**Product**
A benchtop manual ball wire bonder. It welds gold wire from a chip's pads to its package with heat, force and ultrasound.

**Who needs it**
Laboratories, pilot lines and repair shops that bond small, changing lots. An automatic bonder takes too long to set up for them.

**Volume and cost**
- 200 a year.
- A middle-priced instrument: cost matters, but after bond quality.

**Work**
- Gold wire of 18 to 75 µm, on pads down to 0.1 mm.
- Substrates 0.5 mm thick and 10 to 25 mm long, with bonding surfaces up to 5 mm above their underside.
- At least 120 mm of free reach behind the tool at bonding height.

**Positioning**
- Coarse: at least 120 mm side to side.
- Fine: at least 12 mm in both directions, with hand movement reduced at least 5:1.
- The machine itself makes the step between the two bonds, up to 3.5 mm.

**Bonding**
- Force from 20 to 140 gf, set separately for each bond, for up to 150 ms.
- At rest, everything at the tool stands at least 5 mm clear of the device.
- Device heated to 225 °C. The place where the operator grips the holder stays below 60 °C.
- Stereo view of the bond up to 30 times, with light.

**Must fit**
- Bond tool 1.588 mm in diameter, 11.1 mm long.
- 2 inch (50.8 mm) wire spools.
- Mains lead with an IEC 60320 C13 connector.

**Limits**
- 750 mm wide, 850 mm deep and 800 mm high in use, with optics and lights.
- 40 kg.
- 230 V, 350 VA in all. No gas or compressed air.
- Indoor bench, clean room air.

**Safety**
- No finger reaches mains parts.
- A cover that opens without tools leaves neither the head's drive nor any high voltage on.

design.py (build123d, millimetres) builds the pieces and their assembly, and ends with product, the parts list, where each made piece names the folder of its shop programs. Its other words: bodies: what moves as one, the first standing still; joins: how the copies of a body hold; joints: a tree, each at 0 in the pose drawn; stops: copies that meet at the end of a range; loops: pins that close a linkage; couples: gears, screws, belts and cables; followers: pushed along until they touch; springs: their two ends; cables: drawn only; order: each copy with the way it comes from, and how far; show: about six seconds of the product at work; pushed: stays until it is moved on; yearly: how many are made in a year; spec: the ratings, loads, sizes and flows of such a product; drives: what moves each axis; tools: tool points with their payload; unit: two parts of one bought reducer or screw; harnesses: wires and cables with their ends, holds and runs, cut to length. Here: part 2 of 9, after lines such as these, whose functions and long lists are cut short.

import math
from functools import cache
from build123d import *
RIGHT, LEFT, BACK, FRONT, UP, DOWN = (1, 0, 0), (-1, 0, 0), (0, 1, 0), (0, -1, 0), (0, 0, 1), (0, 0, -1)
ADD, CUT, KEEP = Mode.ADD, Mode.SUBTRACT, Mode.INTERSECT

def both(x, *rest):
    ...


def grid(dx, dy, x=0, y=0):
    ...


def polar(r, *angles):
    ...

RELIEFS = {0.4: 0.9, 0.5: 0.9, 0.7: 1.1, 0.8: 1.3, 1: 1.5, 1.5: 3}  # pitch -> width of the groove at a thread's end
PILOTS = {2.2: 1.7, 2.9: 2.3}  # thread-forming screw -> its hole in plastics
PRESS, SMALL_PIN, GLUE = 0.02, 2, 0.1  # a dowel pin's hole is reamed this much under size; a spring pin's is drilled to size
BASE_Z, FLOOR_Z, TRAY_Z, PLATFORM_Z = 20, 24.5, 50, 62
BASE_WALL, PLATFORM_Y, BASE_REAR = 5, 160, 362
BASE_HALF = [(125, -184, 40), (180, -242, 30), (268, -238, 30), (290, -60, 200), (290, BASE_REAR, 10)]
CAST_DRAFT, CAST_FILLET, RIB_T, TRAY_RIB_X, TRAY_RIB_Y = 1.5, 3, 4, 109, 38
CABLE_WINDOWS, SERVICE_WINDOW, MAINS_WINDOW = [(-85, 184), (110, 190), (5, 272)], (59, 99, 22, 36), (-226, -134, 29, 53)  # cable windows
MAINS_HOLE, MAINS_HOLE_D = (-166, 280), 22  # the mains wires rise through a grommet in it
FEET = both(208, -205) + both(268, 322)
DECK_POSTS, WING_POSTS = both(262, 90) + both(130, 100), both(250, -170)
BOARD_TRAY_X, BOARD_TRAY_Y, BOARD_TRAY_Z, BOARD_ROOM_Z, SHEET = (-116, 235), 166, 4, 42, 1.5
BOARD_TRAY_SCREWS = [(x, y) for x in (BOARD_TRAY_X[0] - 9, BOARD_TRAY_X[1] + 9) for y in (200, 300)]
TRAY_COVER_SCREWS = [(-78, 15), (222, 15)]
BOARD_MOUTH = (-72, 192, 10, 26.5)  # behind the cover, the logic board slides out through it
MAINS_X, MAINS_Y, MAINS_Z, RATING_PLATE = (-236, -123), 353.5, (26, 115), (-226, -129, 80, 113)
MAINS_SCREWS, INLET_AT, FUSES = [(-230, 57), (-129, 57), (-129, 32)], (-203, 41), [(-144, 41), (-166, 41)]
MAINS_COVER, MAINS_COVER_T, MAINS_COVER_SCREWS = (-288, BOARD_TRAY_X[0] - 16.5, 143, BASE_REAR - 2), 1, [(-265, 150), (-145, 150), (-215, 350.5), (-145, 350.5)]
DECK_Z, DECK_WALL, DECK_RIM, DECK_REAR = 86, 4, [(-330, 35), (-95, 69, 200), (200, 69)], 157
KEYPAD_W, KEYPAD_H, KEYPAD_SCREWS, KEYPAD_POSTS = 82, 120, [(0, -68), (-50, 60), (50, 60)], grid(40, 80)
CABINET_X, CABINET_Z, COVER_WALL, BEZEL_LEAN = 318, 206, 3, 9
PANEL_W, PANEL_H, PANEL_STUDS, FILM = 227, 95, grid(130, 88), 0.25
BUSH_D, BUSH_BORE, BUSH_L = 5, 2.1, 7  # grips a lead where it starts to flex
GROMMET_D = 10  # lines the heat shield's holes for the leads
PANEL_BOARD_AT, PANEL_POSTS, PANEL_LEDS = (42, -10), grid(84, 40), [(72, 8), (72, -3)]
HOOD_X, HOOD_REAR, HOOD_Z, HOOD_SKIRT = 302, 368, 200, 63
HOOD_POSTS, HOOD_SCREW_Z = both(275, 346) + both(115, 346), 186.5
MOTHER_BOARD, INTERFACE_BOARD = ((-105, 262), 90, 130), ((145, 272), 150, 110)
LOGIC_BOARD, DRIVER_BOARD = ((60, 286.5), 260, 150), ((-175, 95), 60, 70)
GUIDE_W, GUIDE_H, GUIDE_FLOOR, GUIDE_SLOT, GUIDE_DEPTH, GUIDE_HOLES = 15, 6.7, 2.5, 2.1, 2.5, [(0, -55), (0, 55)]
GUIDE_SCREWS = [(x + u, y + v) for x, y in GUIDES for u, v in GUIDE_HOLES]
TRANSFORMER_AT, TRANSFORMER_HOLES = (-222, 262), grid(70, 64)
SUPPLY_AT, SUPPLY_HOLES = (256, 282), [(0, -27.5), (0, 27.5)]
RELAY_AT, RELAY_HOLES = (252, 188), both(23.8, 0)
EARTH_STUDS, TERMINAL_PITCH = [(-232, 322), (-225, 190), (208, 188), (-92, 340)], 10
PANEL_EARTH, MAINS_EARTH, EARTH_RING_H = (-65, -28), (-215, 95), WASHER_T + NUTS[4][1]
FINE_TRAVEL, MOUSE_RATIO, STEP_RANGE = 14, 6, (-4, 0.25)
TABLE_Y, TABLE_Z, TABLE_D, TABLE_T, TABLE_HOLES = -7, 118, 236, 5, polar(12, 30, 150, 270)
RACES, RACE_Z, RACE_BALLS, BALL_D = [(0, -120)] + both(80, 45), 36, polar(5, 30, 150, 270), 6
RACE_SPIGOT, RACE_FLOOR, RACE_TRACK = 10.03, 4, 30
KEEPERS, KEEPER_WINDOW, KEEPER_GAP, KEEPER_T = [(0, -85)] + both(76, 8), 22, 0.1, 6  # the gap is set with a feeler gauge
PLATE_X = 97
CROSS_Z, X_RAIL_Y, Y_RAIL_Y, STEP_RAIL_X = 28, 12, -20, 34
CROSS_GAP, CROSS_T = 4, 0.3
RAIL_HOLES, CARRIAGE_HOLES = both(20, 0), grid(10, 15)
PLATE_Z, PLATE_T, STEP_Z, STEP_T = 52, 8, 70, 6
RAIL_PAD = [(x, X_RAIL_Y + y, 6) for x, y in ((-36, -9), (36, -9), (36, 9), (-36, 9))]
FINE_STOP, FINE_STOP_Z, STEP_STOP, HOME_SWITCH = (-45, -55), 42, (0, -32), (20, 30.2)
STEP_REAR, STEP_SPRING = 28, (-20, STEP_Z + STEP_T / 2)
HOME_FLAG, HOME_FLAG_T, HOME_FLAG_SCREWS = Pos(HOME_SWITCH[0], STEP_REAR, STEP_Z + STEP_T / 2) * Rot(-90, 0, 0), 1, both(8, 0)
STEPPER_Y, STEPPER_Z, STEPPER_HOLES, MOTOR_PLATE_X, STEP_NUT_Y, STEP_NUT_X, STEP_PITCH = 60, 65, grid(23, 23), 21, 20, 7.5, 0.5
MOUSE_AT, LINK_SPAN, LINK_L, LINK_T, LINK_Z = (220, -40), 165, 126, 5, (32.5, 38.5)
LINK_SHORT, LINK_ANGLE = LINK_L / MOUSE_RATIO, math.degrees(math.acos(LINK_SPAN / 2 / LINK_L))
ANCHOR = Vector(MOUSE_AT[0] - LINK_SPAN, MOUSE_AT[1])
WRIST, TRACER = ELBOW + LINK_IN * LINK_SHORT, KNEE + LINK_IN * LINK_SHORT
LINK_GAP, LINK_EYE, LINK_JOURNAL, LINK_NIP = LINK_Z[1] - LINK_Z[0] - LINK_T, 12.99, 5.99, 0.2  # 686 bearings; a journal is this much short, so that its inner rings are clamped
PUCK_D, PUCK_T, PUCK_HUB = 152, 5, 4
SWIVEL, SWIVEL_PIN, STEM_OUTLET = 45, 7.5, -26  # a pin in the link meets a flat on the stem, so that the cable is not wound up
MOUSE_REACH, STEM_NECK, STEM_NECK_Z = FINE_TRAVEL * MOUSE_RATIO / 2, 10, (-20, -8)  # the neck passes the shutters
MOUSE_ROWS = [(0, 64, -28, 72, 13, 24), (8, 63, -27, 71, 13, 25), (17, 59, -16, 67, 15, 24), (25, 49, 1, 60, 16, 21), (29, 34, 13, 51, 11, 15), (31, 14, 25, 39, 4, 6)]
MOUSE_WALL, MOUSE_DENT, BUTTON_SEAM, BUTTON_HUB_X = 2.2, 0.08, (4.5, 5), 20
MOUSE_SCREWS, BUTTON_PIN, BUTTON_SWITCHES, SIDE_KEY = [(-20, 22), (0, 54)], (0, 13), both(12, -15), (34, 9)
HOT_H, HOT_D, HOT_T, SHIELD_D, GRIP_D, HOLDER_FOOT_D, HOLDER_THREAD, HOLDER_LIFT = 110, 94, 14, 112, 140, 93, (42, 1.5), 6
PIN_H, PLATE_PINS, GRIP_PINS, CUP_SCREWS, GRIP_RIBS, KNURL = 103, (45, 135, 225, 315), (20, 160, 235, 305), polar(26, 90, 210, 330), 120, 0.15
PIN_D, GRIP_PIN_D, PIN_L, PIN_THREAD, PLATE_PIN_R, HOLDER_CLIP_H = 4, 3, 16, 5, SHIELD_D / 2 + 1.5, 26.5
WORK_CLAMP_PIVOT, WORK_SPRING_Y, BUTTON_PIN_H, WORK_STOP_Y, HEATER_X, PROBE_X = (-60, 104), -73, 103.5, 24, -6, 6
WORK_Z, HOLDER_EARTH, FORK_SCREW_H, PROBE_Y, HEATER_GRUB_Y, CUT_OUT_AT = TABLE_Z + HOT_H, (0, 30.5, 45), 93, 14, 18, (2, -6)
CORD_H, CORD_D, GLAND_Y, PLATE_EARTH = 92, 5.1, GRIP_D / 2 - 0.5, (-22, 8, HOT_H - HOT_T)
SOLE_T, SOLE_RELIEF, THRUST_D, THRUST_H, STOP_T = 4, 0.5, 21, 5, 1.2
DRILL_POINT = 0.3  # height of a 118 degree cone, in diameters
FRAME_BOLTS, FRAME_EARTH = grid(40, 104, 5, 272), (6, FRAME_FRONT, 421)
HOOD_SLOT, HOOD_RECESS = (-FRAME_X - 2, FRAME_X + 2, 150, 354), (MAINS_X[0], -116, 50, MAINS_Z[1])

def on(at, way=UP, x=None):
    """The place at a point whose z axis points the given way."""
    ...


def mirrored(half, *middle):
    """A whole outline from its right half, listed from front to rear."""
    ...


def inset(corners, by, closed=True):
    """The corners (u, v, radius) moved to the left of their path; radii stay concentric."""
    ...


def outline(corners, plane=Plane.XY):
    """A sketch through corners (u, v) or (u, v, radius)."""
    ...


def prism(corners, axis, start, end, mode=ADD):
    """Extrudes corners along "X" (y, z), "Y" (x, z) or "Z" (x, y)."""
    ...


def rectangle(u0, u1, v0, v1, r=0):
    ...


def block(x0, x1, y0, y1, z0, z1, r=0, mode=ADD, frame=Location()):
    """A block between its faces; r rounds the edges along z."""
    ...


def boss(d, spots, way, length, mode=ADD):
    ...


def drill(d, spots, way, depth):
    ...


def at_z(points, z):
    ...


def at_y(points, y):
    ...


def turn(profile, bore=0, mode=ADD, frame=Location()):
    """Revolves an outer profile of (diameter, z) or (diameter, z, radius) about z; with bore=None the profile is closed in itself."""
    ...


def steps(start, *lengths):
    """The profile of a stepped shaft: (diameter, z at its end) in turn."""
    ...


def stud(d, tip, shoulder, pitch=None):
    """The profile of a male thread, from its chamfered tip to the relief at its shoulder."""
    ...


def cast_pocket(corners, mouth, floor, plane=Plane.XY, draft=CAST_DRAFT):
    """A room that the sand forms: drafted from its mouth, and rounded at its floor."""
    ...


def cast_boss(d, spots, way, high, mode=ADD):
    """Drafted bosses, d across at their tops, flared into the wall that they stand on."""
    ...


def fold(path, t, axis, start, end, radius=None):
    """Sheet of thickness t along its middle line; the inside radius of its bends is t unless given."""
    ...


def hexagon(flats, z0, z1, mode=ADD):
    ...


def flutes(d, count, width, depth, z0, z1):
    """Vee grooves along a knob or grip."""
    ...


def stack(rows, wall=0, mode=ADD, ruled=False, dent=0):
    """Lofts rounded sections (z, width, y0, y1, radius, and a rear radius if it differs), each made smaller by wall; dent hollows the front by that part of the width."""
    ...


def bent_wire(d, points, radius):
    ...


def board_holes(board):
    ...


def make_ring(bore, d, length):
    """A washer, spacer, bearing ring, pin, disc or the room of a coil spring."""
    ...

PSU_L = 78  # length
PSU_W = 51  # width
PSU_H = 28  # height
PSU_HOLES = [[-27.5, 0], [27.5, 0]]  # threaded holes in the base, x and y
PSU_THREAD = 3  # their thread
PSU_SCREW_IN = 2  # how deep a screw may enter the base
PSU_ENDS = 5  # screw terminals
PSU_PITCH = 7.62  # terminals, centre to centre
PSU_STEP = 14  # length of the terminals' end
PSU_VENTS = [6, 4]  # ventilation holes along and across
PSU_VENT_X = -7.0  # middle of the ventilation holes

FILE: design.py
def make_psu_supply():
    edge = PSU_L / 2 - PSU_STEP  # the cover ends here, the terminals begin
    side = -PSU_W / 2 + 3 + PSU_ENDS * PSU_PITCH / 2  # middle of the terminals
    low = Align.CENTER, Align.CENTER, Align.MIN
    with BuildPart() as supply:
        with Locations((-PSU_STEP / 2, 0, 0)):
            Box(PSU_L - PSU_STEP, PSU_W, PSU_H, align=low)
        Box(PSU_L, PSU_W, 1.5, align=low)
        with Locations((edge + PSU_STEP / 2 - 1, side, 0)):
            Box(PSU_STEP - 2, PSU_ENDS * PSU_PITCH + 1.5, PSU_H - 13, align=low)
        with Locations(*[(edge + PSU_STEP / 2 - 1, side + (k - PSU_ENDS / 2) * PSU_PITCH, 0) for k in range(PSU_ENDS + 1)]):
            Box(PSU_STEP - 2, 1.5, PSU_H - 5, align=low)
        with Locations(*[(edge + PSU_STEP / 2, side + (k + 0.5 - PSU_ENDS / 2) * PSU_PITCH, PSU_H - 13) for k in range(PSU_ENDS)]):
            Cylinder(PSU_PITCH * 0.35, 2.5, align=low)  # terminal screws
        with Locations(*[(edge + PSU_STEP / 2, side + (k + 0.5 - PSU_ENDS / 2) * PSU_PITCH, PSU_H - 10.5) for k in range(PSU_ENDS)]):
            Box(PSU_PITCH * 0.6, 1, 1.6, mode=Mode.SUBTRACT)
        with Locations(Location((edge, PSU_W / 2 - 5, PSU_H / 2), (0, 90, 0))):
            Cylinder(2.5, 4, align=low)  # trims the output voltage
        with Locations((PSU_VENT_X, 0, PSU_H)):
            with GridLocations(8, 8, *PSU_VENTS):
                Cylinder(2.5, 2, mode=Mode.SUBTRACT)
        with Locations(*[(x, y, 0) for x, y in PSU_HOLES]):
            Cylinder(PSU_THREAD / 2, PSU_SCREW_IN, align=low, mode=Mode.SUBTRACT)
    return supply.part


def make_psu_terminal_cover():
    edge = PSU_L / 2 - PSU_STEP
    with BuildPart() as cover:
        with Locations((edge + 0.3, -PSU_W / 2 + 3 + PSU_ENDS * PSU_PITCH / 2, PSU_H - 0.5)):
            Box(PSU_STEP - 0.3, PSU_ENDS * PSU_PITCH + 1.5, 1.2, align=(Align.MIN, Align.CENTER, Align.MAX))
        with Locations((PSU_L / 2, -PSU_W / 2 + 3 + PSU_ENDS * PSU_PITCH / 2, PSU_H - 0.5)):
            Box(1.2, PSU_ENDS * PSU_PITCH + 1.5, 7, align=(Align.MAX, Align.CENTER, Align.MAX))
    return cover.part


POWER_L = 32  # rim length, in front of the panel
POWER_W = 25  # rim width
POWER_RIM = 2.2  # rim thickness
POWER_CUT_L = 30.2  # cut-out length
POWER_CUT_W = 22.2  # cut-out width
POWER_PANEL_MIN = 0.8  # thinnest panel
POWER_PANEL_MAX = 3  # thickest panel
POWER_DEPTH = 17  # body depth behind the panel's front, without the tabs
POWER_TILT = 8  # tilt of the rocker to either side
POWER_TAB_W = 6.3  # width of the push-on tabs
POWER_TAB_L = 9  # length of the tabs
POWER_TABS = [[0, -5.5], [0, 5.5], [10, -5.5], [10, 5.5]]  # tabs' places, x and y


def make_power_housing():
    with BuildPart() as housing:
        with Locations((0, 0, POWER_RIM / 2)):
            Box(POWER_L, POWER_W, POWER_RIM)
        fillet(housing.edges().filter_by(Axis.Z), 1)
        chamfer(housing.faces().sort_by(Axis.Z)[-1].edges(), 0.5)
        with Locations((0, 0, -POWER_DEPTH / 2)):
            Box(POWER_CUT_L - 0.3, POWER_CUT_W - 0.3, POWER_DEPTH)
        with BuildSketch(Plane.XZ):  # snap wedges at both ends, as the panel presses them in by 0.3; their slopes take every panel thickness
            end = POWER_CUT_L / 2
            Polygon((end - 0.2, -POWER_PANEL_MIN), (end, -SHEET - FILM), (end + 0.6, -POWER_PANEL_MAX), (end - 0.2, -POWER_DEPTH * 0.65), align=None)
            mirror(about=Plane.YZ)
        extrude(amount=POWER_CUT_W * 0.22, both=True)
        with Locations((0, 0, -2.5 - POWER_L / 10)):  # well for the rocker
            Box(POWER_CUT_L - 2.3, POWER_CUT_W - 1.7, POWER_L, align=(Align.CENTER, Align.CENTER, Align.MIN), mode=Mode.SUBTRACT)
        with Locations(Location((0, 0, POWER_RIM / 2), (90, 0, 0))):
            Cylinder(0.65, POWER_CUT_W - 0.8, mode=Mode.SUBTRACT)  # the rocker's pivots snap in here
        with Locations(*[(x, y, -POWER_DEPTH - POWER_TAB_L / 2) for x, y in POWER_TABS]):
            Box(0.8, POWER_TAB_W, POWER_TAB_L)
        with Locations(*[Location((x, y, -POWER_DEPTH - POWER_TAB_L * 0.6), (0, 90, 0)) for x, y in POWER_TABS]):
            Cylinder(POWER_TAB_W / 7, 2, mode=Mode.SUBTRACT)
    return housing.part


def make_power_rocker():
    r, slope = POWER_CUT_L / 2 - 1.3, math.tan(math.radians(POWER_TILT))
    top = POWER_RIM / 2 + 0.3  # height of the V's bottom above the pivot
    with BuildPart() as level:
        with BuildSketch(Plane.XZ):
            Circle(r)
            Polygon((0, top), (r, top + r * slope), (r, -2), (-r, -2), (-r, top + r * slope), align=None, mode=Mode.INTERSECT)
        extrude(amount=POWER_CUT_W / 2 - 1, both=True)
        with Locations(Location((0, 0, 0), (90, 0, 0))):
            Cylinder(0.6, POWER_CUT_W - 0.9)
        with BuildSketch(Plane(Location((0.55 * r, 0, top + 0.55 * r * slope), (0, -POWER_TILT, 0)))):
            Rectangle(r * 0.4, 0.6)  # I: on
        extrude(amount=-0.2, mode=Mode.SUBTRACT)
        with BuildSketch(Plane(Location((-0.55 * r, 0, top + 0.55 * r * slope), (0, POWER_TILT, 0)))):
            Circle(r * 0.2)  # O: off
            Circle(r * 0.2 - 0.5, mode=Mode.SUBTRACT)
        extrude(amount=-0.2, mode=Mode.SUBTRACT)
    with BuildPart() as rocker:
        with Locations(Location((0, 0, POWER_RIM / 2), (0, -POWER_TILT, 0))):
            add(level.part)
    return rocker.part


RELAY_L = 60  # length
RELAY_W = 45  # width
RELAY_H = 23  # height
RELAY_BASE = 3  # metal base's thickness
RELAY_PITCH = 47.6  # between the two mounting holes
RELAY_HOLE = 4.5  # mounting hole, and slot at the other end
RELAY_TY = 12.7  # terminals, from the middle line
RELAY_M1 = 4  # mains terminal screws, M
RELAY_M2 = 3  # control terminal screws, M


def make_relay_base():
    with BuildPart() as base:
        with Locations((0, 0, RELAY_BASE / 2)):
            Box(RELAY_L, RELAY_W, RELAY_BASE)
        fillet(base.edges().filter_by(Axis.Z), 2)
        with Locations((-RELAY_PITCH / 2, 0, RELAY_BASE), (RELAY_PITCH / 2, 0, RELAY_BASE)):
            Hole(RELAY_HOLE / 2)
        with Locations((RELAY_PITCH / 2 + 10, 0, RELAY_BASE / 2)):
            Box(20, RELAY_HOLE, RELAY_BASE, mode=Mode.SUBTRACT)
    return base.part


def make_relay_body():
    tall = RELAY_H - RELAY_BASE
    seat = RELAY_BASE + 0.55 * tall  # the terminals' level
    with BuildPart() as body:
        with Locations((0, 0, RELAY_BASE + tall / 2)):
            Box(RELAY_L - 1, RELAY_W - 1, tall)
        fillet(body.edges().filter_by(Axis.Z), 2)
        fillet(body.faces().sort_by(Axis.Z)[-1].edges(), 0.8)
        for end in (-1, 1):
            with Locations((end * RELAY_PITCH / 2, 0, RELAY_BASE + tall / 2)):  # room for the mounting screw's head
                Cylinder(RELAY_HOLE + 0.5, tall, mode=Mode.SUBTRACT)
            with Locations((end * (RELAY_PITCH / 2 + 10), 0, RELAY_BASE + tall / 2)):
                Box(20, 2 * RELAY_HOLE + 1, tall, mode=Mode.SUBTRACT)
            with Locations(*[(end * (RELAY_PITCH / 2 + 3), side * RELAY_TY, seat + 10) for side in (-1, 1)]):
                Box(17, 11, 20, mode=Mode.SUBTRACT)
        with Locations((8, 0, RELAY_H)):
            Cylinder(1.5, 2, mode=Mode.SUBTRACT)
    return body.part


def make_relay_terminals():
    seat = RELAY_BASE + 0.55 * (RELAY_H - RELAY_BASE)
    with BuildPart() as terminals:
        for end, size in ((-1, RELAY_M1), (1, RELAY_M2)):
            for side in (-1, 1):
                with Locations((end * (RELAY_PITCH / 2 + 0.5), side * RELAY_TY, seat + 0.5)):
                    Box(10, 9, 1)
                with Locations((end * (RELAY_PITCH / 2 + 0.5), side * RELAY_TY, seat + 1 + 0.35 * size)):
                    Cylinder(size, 0.7 * size)
                with Locations((end * (RELAY_PITCH / 2 + 0.5), side * RELAY_TY, seat + 1 + 0.7 * size)):
                    Box(0.3 * size, 1.3 * size, 0.6 * size, mode=Mode.SUBTRACT)
                    Box(1.3 * size, 0.3 * size, 0.6 * size, mode=Mode.SUBTRACT)
    return terminals.part


def make_relay_lamp():
    with BuildPart() as lamp:
        with Locations((8, 0, RELAY_H - 0.5)):
            Cylinder(1.5, 1)
    return lamp.part


PILLAR_M = 3  # both threads, major diameter
PILLAR_PITCH = 0.5  # thread pitch
PILLAR_L = 10  # length of the hexagon, the height that it gives
PILLAR_STUD = 6  # stud length
PILLAR_AF = 5.5  # width across flats
PILLAR_DEPTH = 6  # female thread depth


def make_pillar_standoff():
    up, down = (Align.CENTER, Align.CENTER, Align.MIN), (Align.CENTER, Align.CENTER, Align.MAX)
    with BuildPart() as standoff:
        Cylinder(0.59 * PILLAR_AF, PILLAR_L, align=up)
        chamfer(standoff.edges().filter_by(GeomType.CIRCLE), 0.08 * PILLAR_AF)  # turned ends, which cut the hexagon's corners
        with BuildSketch():
            RegularPolygon(PILLAR_AF / 2, 6, major_radius=False, rotation=30)
        extrude(amount=PILLAR_L, mode=Mode.INTERSECT)
        with Locations((0, 0, PILLAR_L)):
            Cylinder(PILLAR_M / 2, PILLAR_DEPTH, align=down, mode=Mode.SUBTRACT)  # female thread, at its major diameter
        Cylinder(PILLAR_M / 2 - 0.65 * PILLAR_PITCH, 1.5 * PILLAR_PITCH, align=down)  # undercut
        with Locations((0, 0, -1.5 * PILLAR_PITCH)):
            Cylinder(PILLAR_M / 2, PILLAR_STUD - 1.5 * PILLAR_PITCH, align=down)  # stud
        chamfer(standoff.edges().group_by(Axis.Z)[0], 0.6 * PILLAR_PITCH)
    return standoff.part


# ---------------------------------------------------------------- base and electrics

@cache
def base_core():
    """The rooms between the ribs and bosses under the platform, on the core's print"""
    under, rib, (side, rear, _) = PLATFORM_Z - BASE_WALL, RIB_T / 2, inset(mirrored(BASE_HALF), BASE_WALL)[len(BASE_HALF) - 1]
    front, ribs = PLATFORM_Y + BASE_WALL, sorted({x for x, _ in FRAME_BOLTS + BOARD_TRAY_SCREWS})
    mains_wall = [(ribs[0] - rib, MAINS_Y - 7, 6), (MAINS_X[0] - 6, MAINS_Y - 7, 4), (MAINS_X[0] - 6, rear, 6)]
    cellars = [[(-side, front, 6), (ribs[0] - rib, front, 6), *mains_wall, (-side, rear, 6)],
               *[rectangle(a + rib, b - rib, front, rear, 6) for a, b in zip(ribs, ribs[1:] + [side + rib])]]
    rooms = [cast_pocket(p, BASE_Z, under) for p in cellars] + [base_core_print()]
    with BuildPart() as core:
        add(rooms)
        prism([(front + 2, BASE_Z), (rear - 2, BASE_Z), (rear - 12, BOARD_ROOM_Z, 8), (front + 12, BOARD_ROOM_Z, 8)], "X", ribs[1] - 10, ribs[2] + 10)
        for d, spots, low in ((11, BOARD_TRAY_SCREWS, BASE_Z), (18, FRAME_BOLTS, PLATFORM_Z - 25), (18, FEET[2:], BASE_Z), (14, HOOD_POSTS, PLATFORM_Z - 12)):
            cast_boss(d, at_z(spots, under), DOWN, under - low, CUT)
    return core.part


def base_core_print():
    return cast_pocket(rectangle(-BASE_HALF[-1][0] + 2, BASE_HALF[-1][0] - 2, PLATFORM_Y, BASE_REAR - 2, 8), BASE_Z, BASE_Z - 25)


def base_casting(stock=0, cored=True):
    """A ribbed tray for the manipulator in front, a ribbed and cored platform behind."""
    plan, rib = mirrored(BASE_HALF), RIB_T / 2
    bay, *wing, (side, rear, _) = inset(plan, BASE_WALL)[:len(BASE_HALF)]
    arm = [(TRAY_RIB_X + rib, bay[1], 3), (bay[0] + 4, bay[1], 25), *wing, (side, TRAY_RIB_Y - rib, 6), (TRAY_RIB_X + rib, TRAY_RIB_Y - rib, 6)]
    trays = [[(-x, *rest) for x, *rest in arm[::-1]],
             [(rib - TRAY_RIB_X, bay[1], 6), *arm[1:-1], (TRAY_RIB_X - rib, TRAY_RIB_Y - rib, 8), (TRAY_RIB_X - rib, PLATFORM_Y, 6), (rib - TRAY_RIB_X, PLATFORM_Y, 6)],
             *[rectangle(*sorted((s * (TRAY_RIB_X + rib), s * side)), TRAY_RIB_Y + rib, PLATFORM_Y, 6) for s in (-1, 1)]]
    rooms = [cast_pocket(p, TRAY_Z, FLOOR_Z) for p in trays] + ([base_core()] if cored else [])
    with BuildPart() as casting:
        extrude(outline(plan, Plane.XY.offset(BASE_Z)), PLATFORM_Z + stock - BASE_Z, taper=CAST_DRAFT)
        prism([(-250, TRAY_Z), (PLATFORM_Y, TRAY_Z), (PLATFORM_Y + 20 * math.tan(math.radians(CAST_DRAFT)), TRAY_Z + 20), (-250, TRAY_Z + 20)], "X", -300, 300, CUT)
        add(rooms, mode=CUT)
        for d, spots, top in ((16, FEET[:2], 38), (18, DECK_POSTS + WING_POSTS, TRAY_Z + stock), (26, RACES, RACE_Z + stock), (15, [ANCHOR], LINK_Z[0] - LINK_GAP + stock),
                              (14, [FINE_STOP, *KEEPERS], FINE_STOP_Z + stock), (9, board_holes(DRIVER_BOARD), CROSS_Z + stock)):
            cast_boss(d, at_z(spots, FLOOR_Z), UP, top - FLOOR_Z)
        extrude(outline(RAIL_PAD, Plane.XY.offset(FLOOR_Z)), CROSS_Z + stock - FLOOR_Z, taper=20)
        fillet(casting.edges(Select.LAST).group_by(Axis.Z)[0], CAST_FILLET)
    return casting.part


def cable_window(x, y):
    return rectangle(x - 14, x + 14, y - 11, y + 11, 6)


def make_base():
    under = PLATFORM_Z - BASE_WALL
    with BuildPart() as base:
        add(base_casting())
        prism(rectangle(*MAINS_X, MAINS_Z[0], PLATFORM_Z + 10, 3), "Y", MAINS_Y, BASE_REAR, CUT)
        prism(rectangle(*MAINS_WINDOW, 4), "Y", MAINS_Y - 10, BASE_REAR, CUT)
        prism(rectangle(*SERVICE_WINDOW, 3), "Y", BASE_REAR - 8, BASE_REAR, CUT)
        prism(rectangle(*BOARD_MOUTH, 3), "Y", BASE_REAR - 13, BASE_REAR, CUT)
        for x, y in CABLE_WINDOWS:
            prism(cable_window(x, y), "Z", under - 1, PLATFORM_Z, CUT)
        drill(5, at_z(FEET, BASE_Z), UP, 15)
        drill(4, at_z(BOARD_TRAY_SCREWS, BASE_Z), UP, 12)
        drill(5.5, at_z(DECK_POSTS + WING_POSTS, BASE_Z), UP, 30)
        drill(10, at_z(DECK_POSTS + WING_POSTS, BASE_Z), UP, 22)
        drill(10, at_z(RACES, RACE_Z), DOWN, 16)
        drill(4, at_z([ANCHOR], BASE_Z), UP, 12)
        drill(6 - PRESS, at_z([FINE_STOP], BASE_Z), UP, FINE_STOP_Z - BASE_Z)
        drill(6, at_z(KEEPERS, FINE_STOP_Z), DOWN, 14)
        drill(3, at_z([(x, X_RAIL_Y) for x, _ in RAIL_HOLES] + board_holes(DRIVER_BOARD), BASE_Z), UP, 8)
        drill(8, at_z(FRAME_BOLTS, PLATFORM_Z), DOWN, 20)
        drill(6, at_z(HOOD_POSTS, PLATFORM_Z), DOWN, 12)
        drill(3, at_z(board_holes(MOTHER_BOARD) + board_holes(INTERFACE_BOARD), PLATFORM_Z), DOWN, BASE_WALL)
        for d, depth in ((3.4, BASE_WALL), (8, 0.5)):
            drill(d, at_z([Vector(SUPPLY_AT) + p for p in SUPPLY_HOLES], under), UP, depth)
        drill(4, at_z([Vector(TRANSFORMER_AT) + p for p in TRANSFORMER_HOLES] + [Vector(RELAY_AT) + p for p in RELAY_HOLES], PLATFORM_Z), DOWN, BASE_WALL)
        drill(4.5, at_z(EARTH_STUDS, under), UP, BASE_WALL)
        drill(MAINS_HOLE_D, at_z([MAINS_HOLE], under), UP, BASE_WALL)
        drill(3, at_y(MAINS_SCREWS, MAINS_Y), FRONT, 9)
        drill(3, at_z(MAINS_COVER_SCREWS, BASE_Z), UP, MAINS_WINDOW[2] - BASE_Z)
    return base.part


@cache
def make_foot():
    with BuildPart() as foot:
        turn([(21, -BASE_Z), (25, 0)], 5.3)
        drill(11, [(0, 0, -5.6)], DOWN, 15)
    return foot.part


def make_board_tray():
    """Open at the rear, between two ears for the cover's screws."""
    (x0, x1), half = BOARD_TRAY_X, SHEET / 2
    floor, top = BOARD_TRAY_Z + half, BASE_Z - half
    with BuildPart() as tray:
        fold([(x0 - 16, top), (x0 + half, top), (x0 + half, floor), (x1 - half, floor), (x1 - half, top), (x1 + 16, top)], SHEET, "Y", BOARD_TRAY_Y + 4, BASE_REAR - 4)
        fold([(BOARD_TRAY_Y + half, top), (BOARD_TRAY_Y + half, floor), (BASE_REAR - half, floor), (BASE_REAR - half, top)], SHEET, "X", x0 + 4, x1 - 4)
        drill(4.5, at_z(BOARD_TRAY_SCREWS, BASE_Z), DOWN, SHEET)
        block(*BOARD_MOUTH[:2], BASE_REAR - 4, BASE_REAR + 1, 0, BASE_Z, mode=CUT)
        drill(4.2, at_z(GUIDE_SCREWS, BOARD_TRAY_Z), UP, SHEET)
        drill(4.2, at_y(TRAY_COVER_SCREWS, BASE_REAR), FRONT, SHEET)
    return tray.part


def make_tray_cover():
    with BuildPart() as cover:
        prism(rectangle(*BOARD_TRAY_X, BOARD_TRAY_Z - 1, BOARD_MOUTH[3] + 0.5, 2), "Y", 0, SHEET)
        drill(3.4, at_y(TRAY_COVER_SCREWS, 0), BACK, SHEET)
    return cover.part


def make_service_blank():
    """Smoked, so that the logic board's pilot lamp shows through."""
    with BuildPart() as blank:
        prism(rectangle(*SERVICE_WINDOW[:2], BOARD_MOUTH[3], SERVICE_WINDOW[3], 3), "Y", 0, COVER_WALL)
    return blank.part


def make_mains_panel():
    """Above the base its two flanges shut the sides of the hood's recess."""
    (x, z), half, (left, right, _, top) = INLET_AT, SHEET / 2, HOOD_RECESS
    deep = HOOD_REAR - COVER_WALL - MAINS_Y - 1
    with BuildPart() as panel:
        prism(rectangle(MAINS_X[0] + 0.5, MAINS_X[1] - 0.5, MAINS_Z[0] + 0.5, top, 3), "Y", 0, SHEET)
        fold([(left - 4, deep), (left - 4, half), (right + 2, half), (right + 2, deep)], SHEET, "Z", HOOD_SKIRT, top + 6)
        prism(rectangle(x - 13.75, x + 13.75, z - 10, z + 10, 2), "Y", 0, SHEET, CUT)  # IEC 60320 C14
        drill(3, at_y([(x - 20, z), (x + 20, z)], 0), BACK, SHEET)
        drill(12.2, at_y(FUSES, 0), BACK, SHEET)
        drill(4, at_y([MAINS_EARTH], 0), BACK, SHEET)
        drill(3.4, at_y(MAINS_SCREWS, 0), BACK, SHEET)
    return panel.part


def make_rating_plate():
    left, right, low, top = RATING_PLATE
    with BuildPart() as plate:
        prism(rectangle(*RATING_PLATE, 2), "Y", 0, 0.5)
        drill(2.5, [(x, 0, z) for x in (left + 3, right - 3) for z in (low + 3, top - 3)], BACK, 0.5)
    return plate.part


def make_plug_clip():
    """A wire bail on two lugs under the inlet's screws; it swings down over the plug."""
    with BuildPart() as clip:
        bent_wire(1.4, [(-18, 4, 1.2), (-18, 26, 3), (-9, 26, 3), (-9, 34, 6), (9, 34, 6), (9, 26, 3), (18, 26, 3), (18, 4, 1.2)], 2)
        for side in (-1, 1):
            block(side * 20 - 3.5, side * 20 + 3.5, -3.5, 7.5, 0, 0.6, 2)
            block(side * 18 - 1.5, side * 18 + 1.5, 3.5, 7, 0, 2.6)
        drill(3.2, both(20, 0, 0), UP, 1)
    return clip.part


def make_mains_cover():
    """Shuts the room behind the inlet and the fuses from below"""
    with BuildPart() as cover:
        block(*MAINS_COVER, -MAINS_COVER_T, 0, 8)
        drill(3.4, at_z(MAINS_COVER_SCREWS, 0), DOWN, MAINS_COVER_T)
        drill(26, at_z(FEET[2:3], 0), DOWN, MAINS_COVER_T)
    return cover.part


def make_mains_grommet():
    with BuildPart() as grommet:
        turn(steps(-BASE_WALL - 2, (27, -BASE_WALL), (MAINS_HOLE_D, 0), (27, 2)), 18)
    return grommet.part


def make_mains_inlet():
    with BuildPart() as inlet:
        prism(mirrored([(15.5, -12, 2), (25, -4, 3), (25, 4, 3), (15.5, 12, 2)]), "Z", 0, 3)
        block(-13.6, 13.6, -9.85, 9.85, -16, 0, 2)
        prism(mirrored([(12.2, -8, 1), (12.2, 3), (7, 8)]), "Z", -14, 3, CUT)
        for x, y in ((-7, -2), (0, 2), (7, -2)):
            block(x - 1, x + 1, y - 2, y + 2, -14, -1)
            block(x - 0.4, x + 0.4, y - 2.4, y + 2.4, -25, -16)
        drill(3.4, both(20, 0, 0), UP, 3)
    return inlet.part


@cache
def make_fuse_holder():
    with BuildPart() as holder:
        turn(steps(-30, (10, -10), (12, 0), (15, 3), (12, 8)))
        block(-4, 4, -0.6, 0.6, 6.5, 8, mode=CUT)
        for x in (-3.5, 3.5):
            block(x - 0.4, x + 0.4, -2.4, 2.4, -38, -30)
    return holder.part


def make_transformer():
    with BuildPart() as transformer:
        block(-42, 42, -39, 39, 0, 2, 3)
        block(-42, 42, -20, 20, 2, 72)
        prism(rectangle(-36, 36, 16, 58, 8), "X", -27, 27)
        for side in (-1, 1):  # terminals: the secondaries in front, the primary's taps behind
            block(-27, 27, side * 29 - 5, side * 29 + 5, 58, 68)
            drill(4, [(k * TERMINAL_PITCH, side * 34, 62) for k in range(-2, 3)], (0, -side, 0), 8)
            drill(4, [(k * TERMINAL_PITCH, side * 29, 68) for k in range(-2, 3)], DOWN, 2)
        drill(4.5, at_z(TRANSFORMER_HOLES, 0), UP, 2)
    return transformer.part


def bare_board(width, depth, holes=None):
    with BuildPart() as board:
        block(-width / 2, width / 2, -depth / 2, depth / 2, 0, 1.6, 2)
        drill(3.2, at_z(holes or grid(width - 10, depth - 10), 0), UP, 1.6)
    return board.part


def make_mother_board():
    return bare_board(*MOTHER_BOARD[1:])


def make_logic_board():
    return bare_board(*LOGIC_BOARD[1:])


@cache
def make_board_runner():
    """Bears the logic board between its guides when a plug is pushed on; the board rides up its ramp"""
    half = LOGIC_BOARD[2] / 2 - 5
    with BuildPart() as runner:
        prism([(-half, 0), (half, 0), (half, 1), (half - 8, GUIDE_FLOOR), (-half, GUIDE_FLOOR)], "X", -4, 4)
    return runner.part


@cache
def make_card_guide():
    """The logic board slides in its groove from the flared end to the shut one; it has a groove each side, and so serves left and right"""
    half, floor, roof = LOGIC_BOARD[2] / 2, GUIDE_FLOOR, GUIDE_FLOOR + GUIDE_SLOT
    mouth = half - 5
    with BuildPart() as guide:
        block(-GUIDE_W / 2, GUIDE_W / 2, -half - 5, mouth, 0, GUIDE_H)
        groove = [(-half, floor), (mouth - 5, floor), (mouth, floor - 1), (mouth, roof + 1), (mouth - 5, roof), (-half, roof)]
        for x in (-GUIDE_W / 2, GUIDE_W / 2 - GUIDE_DEPTH):
            prism(groove, "X", x, x + GUIDE_DEPTH, CUT)
        drill(4.5, at_z(GUIDE_HOLES, 0), UP, GUIDE_H)
    return guide.part


def make_interface_board():
    return bare_board(*INTERFACE_BOARD[1:])


def make_driver_board():
    return bare_board(*DRIVER_BOARD[1:])


def make_keypad_board():
    return bare_board(KEYPAD_W - 10, KEYPAD_H - 10, KEYPAD_POSTS)


def make_panel_board():
    return bare_board(94, 50, PANEL_POSTS)


# ---------------------------------------------------------------- manipulator and table

@cache
def make_lower_race(stock=0):
    """Its rim keeps the ball cage in; stock stands on what is ground."""
    with BuildPart() as race:
        turn([(9.4, -8), (RACE_SPIGOT + 2 * stock, -7), (RACE_SPIGOT + 2 * stock, -1.5), (9.4, -1.5), (9.4, 0), (34, 0), (34, 7), (RACE_TRACK, 7), (RACE_TRACK, RACE_FLOOR + stock, 0.8)])
    return race.part

@cache
def make_upper_race(stock=0):
    with BuildPart() as race:
        turn([(33 - 2 * stock, -6 - stock), (34, -5.5), (34, 0), (9.4, 0), (9.4, 1.5), (RACE_SPIGOT + 2 * stock, 1.5), (RACE_SPIGOT + 2 * stock, 6.5), (9.4, 7.5)])
    return race.part


@cache
def make_ball_cage():
    with BuildPart() as cage:
        boss(19.5, [(0, 0, 0)], UP, 4)
        drill(BALL_D + 0.2, at_z(RACE_BALLS, 0), UP, 4)
    return cage.part


@cache
def make_keeper():
    """Stands just clear over the manipulator plate, so that a lean on the table, or a tilted machine, cannot lift it off its balls"""
    with BuildPart() as keeper:
        turn([(29, 0), (30, 0.5), (30, KEEPER_T - 0.5), (29, KEEPER_T)], 6)
    return keeper.part


def make_cross_plate():
    """Spring strip: stiff in its plane, but 0.1 of error in height costs only 5 N, so that the three ball races alone carry the manipulator."""
    with BuildPart() as plate:
        block(-12, 12, Y_RAIL_Y - 10, X_RAIL_Y + 12, 0, CROSS_T, 3)
        drill(3.4, [(x, X_RAIL_Y + y, 0) for x, y in CARRIAGE_HOLES] + [(y, Y_RAIL_Y + x, 0) for x, y in CARRIAGE_HOLES], UP, CROSS_T)
    return plate.part


@cache
def make_cross_block():
    """Clamps an end of the cross plate at its carriage."""
    with BuildPart() as piece:
        block(-8.5, 8.5, -11, 11, 0, CROSS_GAP - CROSS_T, 2)
        drill(3.4, at_z(CARRIAGE_HOLES, 0), UP, CROSS_GAP)
    return piece.part


def make_manipulator_plate():
    rear, (x, y), half = STEPPER_Y - 4, FINE_STOP, (FINE_TRAVEL + 6) / 2
    with BuildPart() as plate:
        prism([(-18, -138, 10), (18, -138, 10), (PLATE_X, -52, 8), (PLATE_X, rear + 6, 8), (55, rear + 6, 4), (49, rear, 4), (16, rear), (16, 33, 4), (-16, 33, 4), (-16, rear),
               (-49, rear, 4), (-55, rear + 6, 4), (-PLATE_X, rear + 6, 8), (-PLATE_X, -20, 8)], "Z", 0, PLATE_T)
        for u, v in KEEPERS:
            block(u - KEEPER_WINDOW / 2, u + KEEPER_WINDOW / 2, v - KEEPER_WINDOW / 2, v + KEEPER_WINDOW / 2, 0, PLATE_T, 4, CUT)
        block(x - half, x + half, y - half, y + half, 0, PLATE_T, 3, CUT)
        drill(10, at_z(RACES, 0), UP, PLATE_T)
        drill(6, at_z([TRACER], 0), UP, PLATE_T)
        drill(4, at_z([TRACER], PLATE_T / 2), RIGHT, PLATE_X - TRACER.X)
        drill(4 - PRESS, at_z([STEP_STOP], 0), UP, PLATE_T)
        drill(7, [(u, X_RAIL_Y, 0) for u, _ in RAIL_HOLES], UP, PLATE_T)  # the key reaches the lower rail's screws
        drill(3, [(0, Y_RAIL_Y + u, 0) for u, _ in RAIL_HOLES] + [p for u, _ in RAIL_HOLES for p in both(STEP_RAIL_X, TABLE_Y + u, 0)], UP, PLATE_T)
        drill(3, both(MOTOR_PLATE_X, rear, PLATE_T / 2), FRONT, 9)
    return plate.part


def make_step_plate():
    x, y = STEP_STOP
    with BuildPart() as plate:
        block(-46, 46, -42, STEP_REAR, 0, STEP_T, 5)
        block(x - 3, x + 3, y - 2 - STEP_RANGE[1], y + 2 - STEP_RANGE[0], 0, STEP_T, 2, CUT)
        drill(3.4, [(s * STEP_RAIL_X + v, TABLE_Y + u, 0) for s in (-1, 1) for u, v in CARRIAGE_HOLES] + both(STEP_NUT_X, STEP_NUT_Y, 0), UP, STEP_T)
        drill(4.5, [(u, TABLE_Y + v, 0) for u, v in TABLE_HOLES], UP, STEP_T)
        drill(3.3, [(STEP_SPRING[0], STEP_REAR, STEP_T / 2)], FRONT, 10)
        drill(2, [(HOME_SWITCH[0] + u, STEP_REAR, STEP_T / 2) for u, _ in HOME_FLAG_SCREWS], FRONT, 6)
    return plate.part


def make_home_flag():
    """The steel target of the inductive home switch, 1.2 from its face at home."""
    with BuildPart() as flag:
        block(-11, 11, -STEP_T / 2, STEP_T / 2, 0, HOME_FLAG_T, 1)
        drill(2.4, at_z(HOME_FLAG_SCREWS, 0), UP, HOME_FLAG_T)
    return flag.part


def make_step_spring():
    """Keeps the nut on one flank of the screw, with 4 to 5 N."""
    return make_ring(3.5, 4.5, STEPPER_Y - 4 - STEP_REAR)


def make_step_nut():
    top = STEP_Z - STEPPER_Z
    with BuildPart() as nut:
        block(-11, 11, -6, 6, -4.5, top)
        drill(5, [(0, -6, 0)], BACK, 12)
        drill(3, both(STEP_NUT_X, 0, top), DOWN, 10)
    return nut.part


def make_step_screw():
    with BuildPart() as screw:
        turn([(11, 8), (12, 8.5), (12, 24.5), (11, 25)] + stud(5, 51, 25, STEP_PITCH)[::-1])
        drill(5, [(0, 0, 8)], UP, 13)
        drill(3, [(0, 0, 14)], RIGHT, 6)
    return screw.part


def make_motor_plate():
    low = PLATE_Z + PLATE_T / 2 - STEPPER_Z
    with BuildPart() as plate:
        prism(rectangle(-26, 26, -15, 15, 3), "Y", -4, 0)
        drill(22.2, [(0, 0, 0)], FRONT, 4)
        drill(2.9, at_y(STEPPER_HOLES, 0), FRONT, 4)
        drill(3.4, both(MOTOR_PLATE_X, 0, low), FRONT, 4)
        drill(5, [(HOME_SWITCH[0], 0, STEP_Z + STEP_T / 2 - STEPPER_Z)], FRONT, 4)
        drill(3 - PRESS, [(STEP_SPRING[0], 0, STEP_SPRING[1] - STEPPER_Z)], FRONT, 4)
    return plate.part


def pantograph_link(length, holes):
    with BuildPart() as link:
        with BuildSketch():
            with Locations((length / 2, 0)):
                SlotCenterToCenter(length, 14)
            for rim, mode in ((3, ADD), (0, CUT)):
                for x, d in holes:
                    with Locations((x, 0)):
                        Circle(d / 2 + rim, mode=mode)
        extrude(amount=LINK_T)
    return link.part


def make_anchor_link():
    return pantograph_link(LINK_L, [(0, LINK_EYE), (LINK_SHORT, 4), (LINK_L, 4)])


def make_mouse_link():
    return pantograph_link(LINK_L, [(0, LINK_EYE), (LINK_SHORT, LINK_EYE), (LINK_L - SWIVEL_PIN, SMALL_PIN), (LINK_L, 10)])


def make_long_link():
    return pantograph_link(LINK_L - LINK_SHORT, [(0, LINK_EYE), (LINK_L - LINK_SHORT, 4)])


def make_short_link():
    return pantograph_link(LINK_SHORT, [(0, LINK_EYE), (LINK_SHORT, LINK_EYE)])


@cache
def make_link_pin():
    """Its head clamps a bearing's inner ring on the shim; the wave washer lifts the outer ring, which leaves the balls no play."""
    head = LINK_GAP + LINK_T
    with BuildPart() as pin:
        turn(stud(4, -LINK_T, LINK_NIP) + steps(LINK_NIP, (LINK_JOURNAL, head), (8, head + 2.5)) + [(7, head + 3)])
        block(-5, 5, -0.8, 0.8, head + 1.5, head + 3, mode=CUT)
    return pin.part


def make_tracer_pin():
    """A screw clamps both inner rings against its collar; its shank finds its own height in the plate, and is then locked."""
    with BuildPart() as pin:
        low = LINK_Z[0] + LINK_NIP - PLATE_Z
        turn([(5.4, low)] + steps(low + 0.5, (LINK_JOURNAL, LINK_Z[1] + LINK_T - PLATE_Z), (8, -1), (5.98, 7)) + [(5, 7.5)])
        drill(4, [(0, 0, low)], UP, 10.5)
    return pin.part


def make_table_post():
    high = TABLE_Z - TABLE_T - STEP_Z - STEP_T
    with BuildPart() as post:
        turn([(36, 0), (36, high - 9), (46, high - 4), (46, high)])
        drill(4, at_z(TABLE_HOLES, 0), UP, 12)
        drill(4, at_z(TABLE_HOLES, high), DOWN, 12)
    return post.part


def make_work_table(stock=0):
    with BuildPart() as table:
        turn([(TABLE_D - 4, -TABLE_T), (TABLE_D, -3), (TABLE_D, -0.5), (TABLE_D - 1 - 2 * stock, stock)])
        with Locations(*at_z(TABLE_HOLES, stock)):
            CounterSinkHole(2.25, 4.48, counter_sink_angle=90)
    return table.part


# ---------------------------------------------------------------- mouse

def make_mouse_puck():
    """Its hub holds the insert that the stem screws into"""
    with BuildPart() as puck:
        turn([(PUCK_D - 2, -PUCK_T), (PUCK_D, 1 - PUCK_T), (PUCK_D, 0, 3), (20, 0), (20, PUCK_HUB - 1), (18, PUCK_HUB)], 12.92)
        drill(3.4, at_z(MOUSE_SCREWS, 0), DOWN, PUCK_T)
        drill(6.5, at_z(MOUSE_SCREWS, -2), DOWN, PUCK_T)
        for x, y in BUTTON_SWITCHES:
            block(x - 8.5, x + 8.5, y - 3, y + 3, -2, 0, 2, CUT)
    return puck.part


def make_mouse_stem():
    """Hollow, for the mouse's cable."""
    top = DECK_Z + PUCK_T
    with BuildPart() as stem:
        turn([(9, LINK_Z[1] - 2 - top)] + steps(LINK_Z[1] - 1 - top, (9.96, LINK_Z[1] + LINK_T + 1 - top), (14, -PUCK_T)) + stud(10, PUCK_HUB, -PUCK_T, 1)[::-1], 6)
        block(-8, 1 - SWIVEL_PIN * math.cos(math.radians(SWIVEL)), -8, 8, LINK_Z[1] + LINK_T + 1 - top, LINK_Z[1] + 14 - top, mode=CUT)
        turn([(16, z) for z in STEM_NECK_Z], STEM_NECK, CUT)
        drill(BUSH_D, [(0, 0, STEM_OUTLET)], BACK, 8)
    return stem.part


@cache
def mouse_body(wall):
    with BuildPart() as body:
        stack([(z * (1 - wall / 40) - wall / 4, *row) for z, *row in MOUSE_ROWS], wall, dent=MOUSE_DENT)
    return body.part


def make_mouse_shell():
    """Two lugs take the ends of the buttons' pin"""
    (y, z), (_, pin), seat = SIDE_KEY, BUTTON_PIN, SMALL_PIN + GLUE
    with BuildPart() as room:
        add(mouse_body(MOUSE_WALL))
        drill(8, at_z(MOUSE_SCREWS, -1), UP, 35)
        block(23, 35, y - 15, y + 11, -1, 30, mode=CUT)
    with BuildPart() as shell:
        add(mouse_body(0))
        add(room.part, mode=CUT)
        block(-35, 35, -35, BUTTON_SEAM[0], BUTTON_SEAM[1], 35, mode=CUT)
        for s in (-1, 1):
            prism([(s * u, v) for u, v in ((BUTTON_HUB_X + 0.3, 0), (31, 0), (31, 4), (25, 4), (25, pin + 3), (BUTTON_HUB_X + 0.3, pin + 3))], "Y", -3, 3)
        drill(seat, [(-25, *BUTTON_PIN)], RIGHT, 50)
        block(-25, 25, -seat / 2, seat / 2, pin, pin + 3, mode=CUT)
        drill(PILOTS[2.9], at_z(MOUSE_SCREWS, 0), UP, 10)
        block(26, 35, y - 13, y + 9, 2, 30, mode=CUT)
        drill(7.2, [(23, y, z)], RIGHT, 3)
    return shell.part


@cache
def make_right_button():
    (x, y), (rear, low) = BUTTON_SWITCHES[1], BUTTON_SEAM
    with BuildPart() as room:
        add(mouse_body(MOUSE_WALL))
        block(0, 12, -3, 3, BUTTON_PIN[1] - 3, 30, mode=CUT)
        drill(4, [(x, y, low)], UP, 20)
    with BuildPart() as button:
        add(mouse_body(0))
        add(room.part, mode=CUT)
        block(0.3, 35, -35, rear - 0.5, low + 1.5, 35, mode=KEEP)
        boss(5, [(0.3, *BUTTON_PIN)], RIGHT, BUTTON_HUB_X - 0.3)
        boss(4, [(x, y, 5.5)], UP, 2)
        drill(2.2, [(0, *BUTTON_PIN)], RIGHT, BUTTON_HUB_X)
    return button.part


def make_left_button():
    with BuildPart() as button:
        add(mirror(make_right_button(), Plane.YZ, mode=Mode.PRIVATE))
    return button.part


@cache
def make_microswitch():
    with BuildPart() as switch:
        block(-6.4, 6.4, -2.9, 2.9, 0, 6.5)
        block(-1.5, 1.5, -0.7, 0.7, 3, 6.5, mode=CUT)
    return switch.part


@cache
def make_microswitch_plunger():
    with BuildPart() as plunger:
        block(-1.45, 1.45, -0.65, 0.65, 3.7, 7.5)
    return plunger.part


def make_height_pot():
    with BuildPart() as pot:
        turn(steps(-9, (12, 0), (7, 5.5)))
        drill(4.1, [(0, 0, 5.5)], DOWN, 12)
    return pot.part


def make_height_pot_shaft():
    with BuildPart() as shaft:
        turn([(4, -6.5), (4, 14)])
        block(-2, 2, 1.2, 2, 6, 14, mode=CUT)
    return shaft.part


def make_side_key():
    """The manual height lever."""
    with BuildPart() as key:
        prism([(-11, -2, 2), (8, -5, 2), (8, 11, 4), (-8, 11, 5)], "X", 6, 19)
        fillet(key.edges().group_by(Axis.X)[-1], 1.5)
        drill(3.95, [(6, 0, 0)], RIGHT, 8)
        block(6, 14, -2, 2, 1.2, 2)
    return key.part


# ---------------------------------------------------------------- workholder

def make_holder_sole():
    """Keeps the hot plate from turning with the foot: on its rim it grips the table with twice the torque that the thread takes"""
    with BuildPart() as sole:
        turn([(8.96, SOLE_RELIEF), (72, SOLE_RELIEF), (74, 0), (80, 0), (80, SOLE_T), (4.5, SOLE_T), (4.5, SOLE_RELIEF + 2.23)], None)
    return sole.part


def make_holder_post():
    with BuildPart() as post:
        turn(steps(4, (11.95, HOLDER_CLIP_H - 0.05), (9, HOLDER_CLIP_H + 1.1), (11.95, 59.5 + HOLDER_LIFT)) + [(11, 60 + HOLDER_LIFT)])
        for x in (4.46, -7.46):
            block(x, x + 3, -6, 6, 48, 70, mode=CUT)
        drill(4, [(0, 0, 4)], UP, 12)
        drill(4, [(0, 0, 60 + HOLDER_LIFT)], DOWN, 10)
    return post.part


def make_holder_foot():
    with BuildPart() as foot:
        turn([(81, SOLE_T + 0.5), (81, 1), (HOLDER_FOOT_D - 1, 1), (HOLDER_FOOT_D, 1.5), (HOLDER_FOOT_D, 10), (HOLDER_FOOT_D - 2, 11)], 30)
    return foot.part


def make_holder_stem():
    d = HOLDER_THREAD[0]
    with BuildPart() as stem:
        turn([(THRUST_D + GLUE, SOLE_T + THRUST_H), (THRUST_D + GLUE, SOLE_T + 0.5), (29.4, SOLE_T + 0.5), (30.05, SOLE_T + 1.5), (30.05, 11), (d - 2, 11), (d, 12), (d, 47), (d - 2, 48), (32, 48), (32, HOLDER_CLIP_H - 0.5)], 12)
    return stem.part


def make_holder_sleeve():
    (d, pitch), top = HOLDER_THREAD, 48 + HOLDER_LIFT
    with BuildPart() as sleeve:
        turn([(61, 24), (63, 25), (63, 60)])
        turn(steps(24, (d, top - RELIEFS[pitch]), (d + 1, top)), mode=CUT)
        block(-4.5, 4.5, -7, 7, 50, 60, 2, CUT)
        drill(4, at_z(CUP_SCREWS, 60), DOWN, 10)
        drill(4, [(0, 0, 32)], FRONT, 32)
        block(-9, 9, HOLDER_EARTH[1], 33, 24, 60, mode=CUT)  # for the earth lead
        drill(3, [HOLDER_EARTH], FRONT, 7.5)
    return sleeve.part


def make_holder_cup():
    """The heat shield round the hot plate."""
    with BuildPart() as cup:
        turn([(88, 60), (92, 62), (92, 76), (SHIELD_D, 84), (SHIELD_D, HOT_H - 1), (SHIELD_D - 6, HOT_H - 1), (SHIELD_D - 6, 85.5), (86, 77.5), (86, 64)], 24)
        block(-10, 10, -60, 0.5 - SHIELD_D / 2, 80, HOT_H, mode=CUT)
        block(-3, 3, -60, -50, 100, HOT_H, mode=CUT)
        drill(4.5, at_z(CUP_SCREWS, 60), UP, 4)
        for x, y in polar(1, *PLATE_PINS):
            drill(PIN_THREAD, [(0, 0, PIN_H)], (x, y, 0), 60)
        for x, y in polar(1, *GRIP_PINS):
            drill(GRIP_PIN_D + 0.1, [(0, 0, PIN_H)], (x, y, 0), 60)
        drill(3, [(0, 0, FORK_SCREW_H)], FRONT, 60)
        drill(GROMMET_D, [(0, 0, CORD_H), (PROBE_X, 0, PIN_H)], BACK, 60)
    return cup.part


def make_hot_plate(stock=0):
    """Four pointed pins are screwed tight into its conical seats; the cup's thin wall gives the 0.1 that it grows when hot."""
    seat, apex = PIN_D + 0.1, -PIN_L - DRILL_POINT
    with BuildPart() as plate:
        turn([(HOT_D - 1, HOT_H - HOT_T), (HOT_D, HOT_H - HOT_T + 0.5), (HOT_D, HOT_H - 0.5), (HOT_D - 1 - 2 * stock, HOT_H + stock)])
        for x, y in polar(1, *PLATE_PINS):
            turn([(0, apex), (seat, apex + seat * DRILL_POINT), (seat, 0)], mode=CUT, frame=on((PLATE_PIN_R * x, PLATE_PIN_R * y, PIN_H), (x, y, 0)))
        drill(6.5, [(HEATER_X, -23, PIN_H)], BACK, 71)
        drill(3.05, [(PROBE_X, PROBE_Y, PIN_H)], BACK, 40)
        drill(3, [(0, WORK_STOP_Y, HOT_H + stock)], DOWN, HOT_T + stock)
        drill(3, [(x, HEATER_GRUB_Y, HOT_H - HOT_T) for x in (HEATER_X, PROBE_X)], UP, 7)
        drill(4, [(*CUT_OUT_AT, HOT_H - HOT_T), PLATE_EARTH], UP, 9)
    return plate.part


def make_heat_cut_out():
    """It hangs by its stud beside the heater's middle, in series with it, and stays open once it has tripped; the wires here bear 450 C."""
    with BuildPart() as switch:
        turn(steps(-6, (4, 0), (16, 12)))
        hexagon(16, 0, 3)
        for side in (-1, 1):
            block(side * 4 - 2.4, side * 4 + 2.4, 0, 16, 12, 12.8)
    return switch.part


def make_grip_ring():
    with BuildPart() as ring:
        turn([(GRIP_D - 2, 82), (GRIP_D, 83), (GRIP_D, HOT_H - 3), (GRIP_D - 4, HOT_H - 1)], GRIP_D - 12)
        flutes(GRIP_D, GRIP_RIBS, 1.4, KNURL, 82, HOT_H)
        block(-11, 11, -75, -55, 80, HOT_H, mode=CUT)
        for x, y in polar(1, *GRIP_PINS):
            drill(PIN_THREAD, [(0, 0, PIN_H)], (x, y, 0), 75)
        drill(BUSH_D, [(PROBE_X, 0, PIN_H)], BACK, 75)  # for the probe's lead
        block(-12, 12, GLAND_Y, 75, 80, HOT_H, mode=CUT)  # seat of the cord's gland
        drill(10, [(0, 0, CORD_H)], BACK, 75)
    return ring.part


def make_cord_gland():
    with BuildPart() as gland:
        turn(steps(-7, (10, 0), (10.4, 5.5), (14.5, 12)) + [(13.8, 13), (10.4, 18)])
        hexagon(13, 0, 3.5)
        Hole(CORD_D / 2)
    return gland.part


@cache
def make_radial_pin(d=PIN_D):
    """Stainless, so that little heat passes from the hot plate to the shield, and from there to the grip ring."""
    with BuildPart() as pin:
        turn([(1, -PIN_L), (d, (d - 1) * DRILL_POINT - PIN_L), (d, -PIN_THREAD - 0.5), (PIN_THREAD, -PIN_THREAD), (PIN_THREAD, 0)])
        drill(2.5, [(0, 0, 0)], DOWN, 3.5)
        hexagon(2.55, -2.5, 0, CUT)
    return pin.part


@cache
def make_grip_pin():
    """Thinner than the hot plate's pins, so that the grip ring stays below 60 C."""
    return make_radial_pin(GRIP_PIN_D)


def make_work_clamp_fork():
    (y, z), face = WORK_CLAMP_PIVOT, 0.5 - SHIELD_D / 2
    with BuildPart() as fork:
        prism([(-81, 84), (face, 84), (face, z + 4), (y - 4, z + 4), (y - 4, 88, 1.5), (-81, 88)], "X", -7, 7)
        block(-1.6, 1.6, y - 4, face, 97, z + 4, mode=CUT)
        drill(3.4, [(0, face, FORK_SCREW_H)], FRONT, 9)
        drill(SMALL_PIN, [(-7, y, z)], RIGHT, 14)
        drill(6.5, [(0, WORK_SPRING_Y, 88)], DOWN, 2)
    return fork.part


def make_work_clamp():
    with BuildPart() as clamp:
        prism([(-78, 101), (-57, 101, 2), (-55, 112), (-12, 112), (-10, HOT_H + 0.5), (-8, HOT_H + 0.5), (-9, 114, 1), (-60, 116, 3), (-64, 106, 2), (-78, 106)], "X", -1.5, 1.5)
        drill(2.2, [(-1.5, *WORK_CLAMP_PIVOT)], RIGHT, 3)
        drill(SMALL_PIN, [(-1.5, WORK_SPRING_Y, BUTTON_PIN_H)], RIGHT, 3)
    return clamp.part
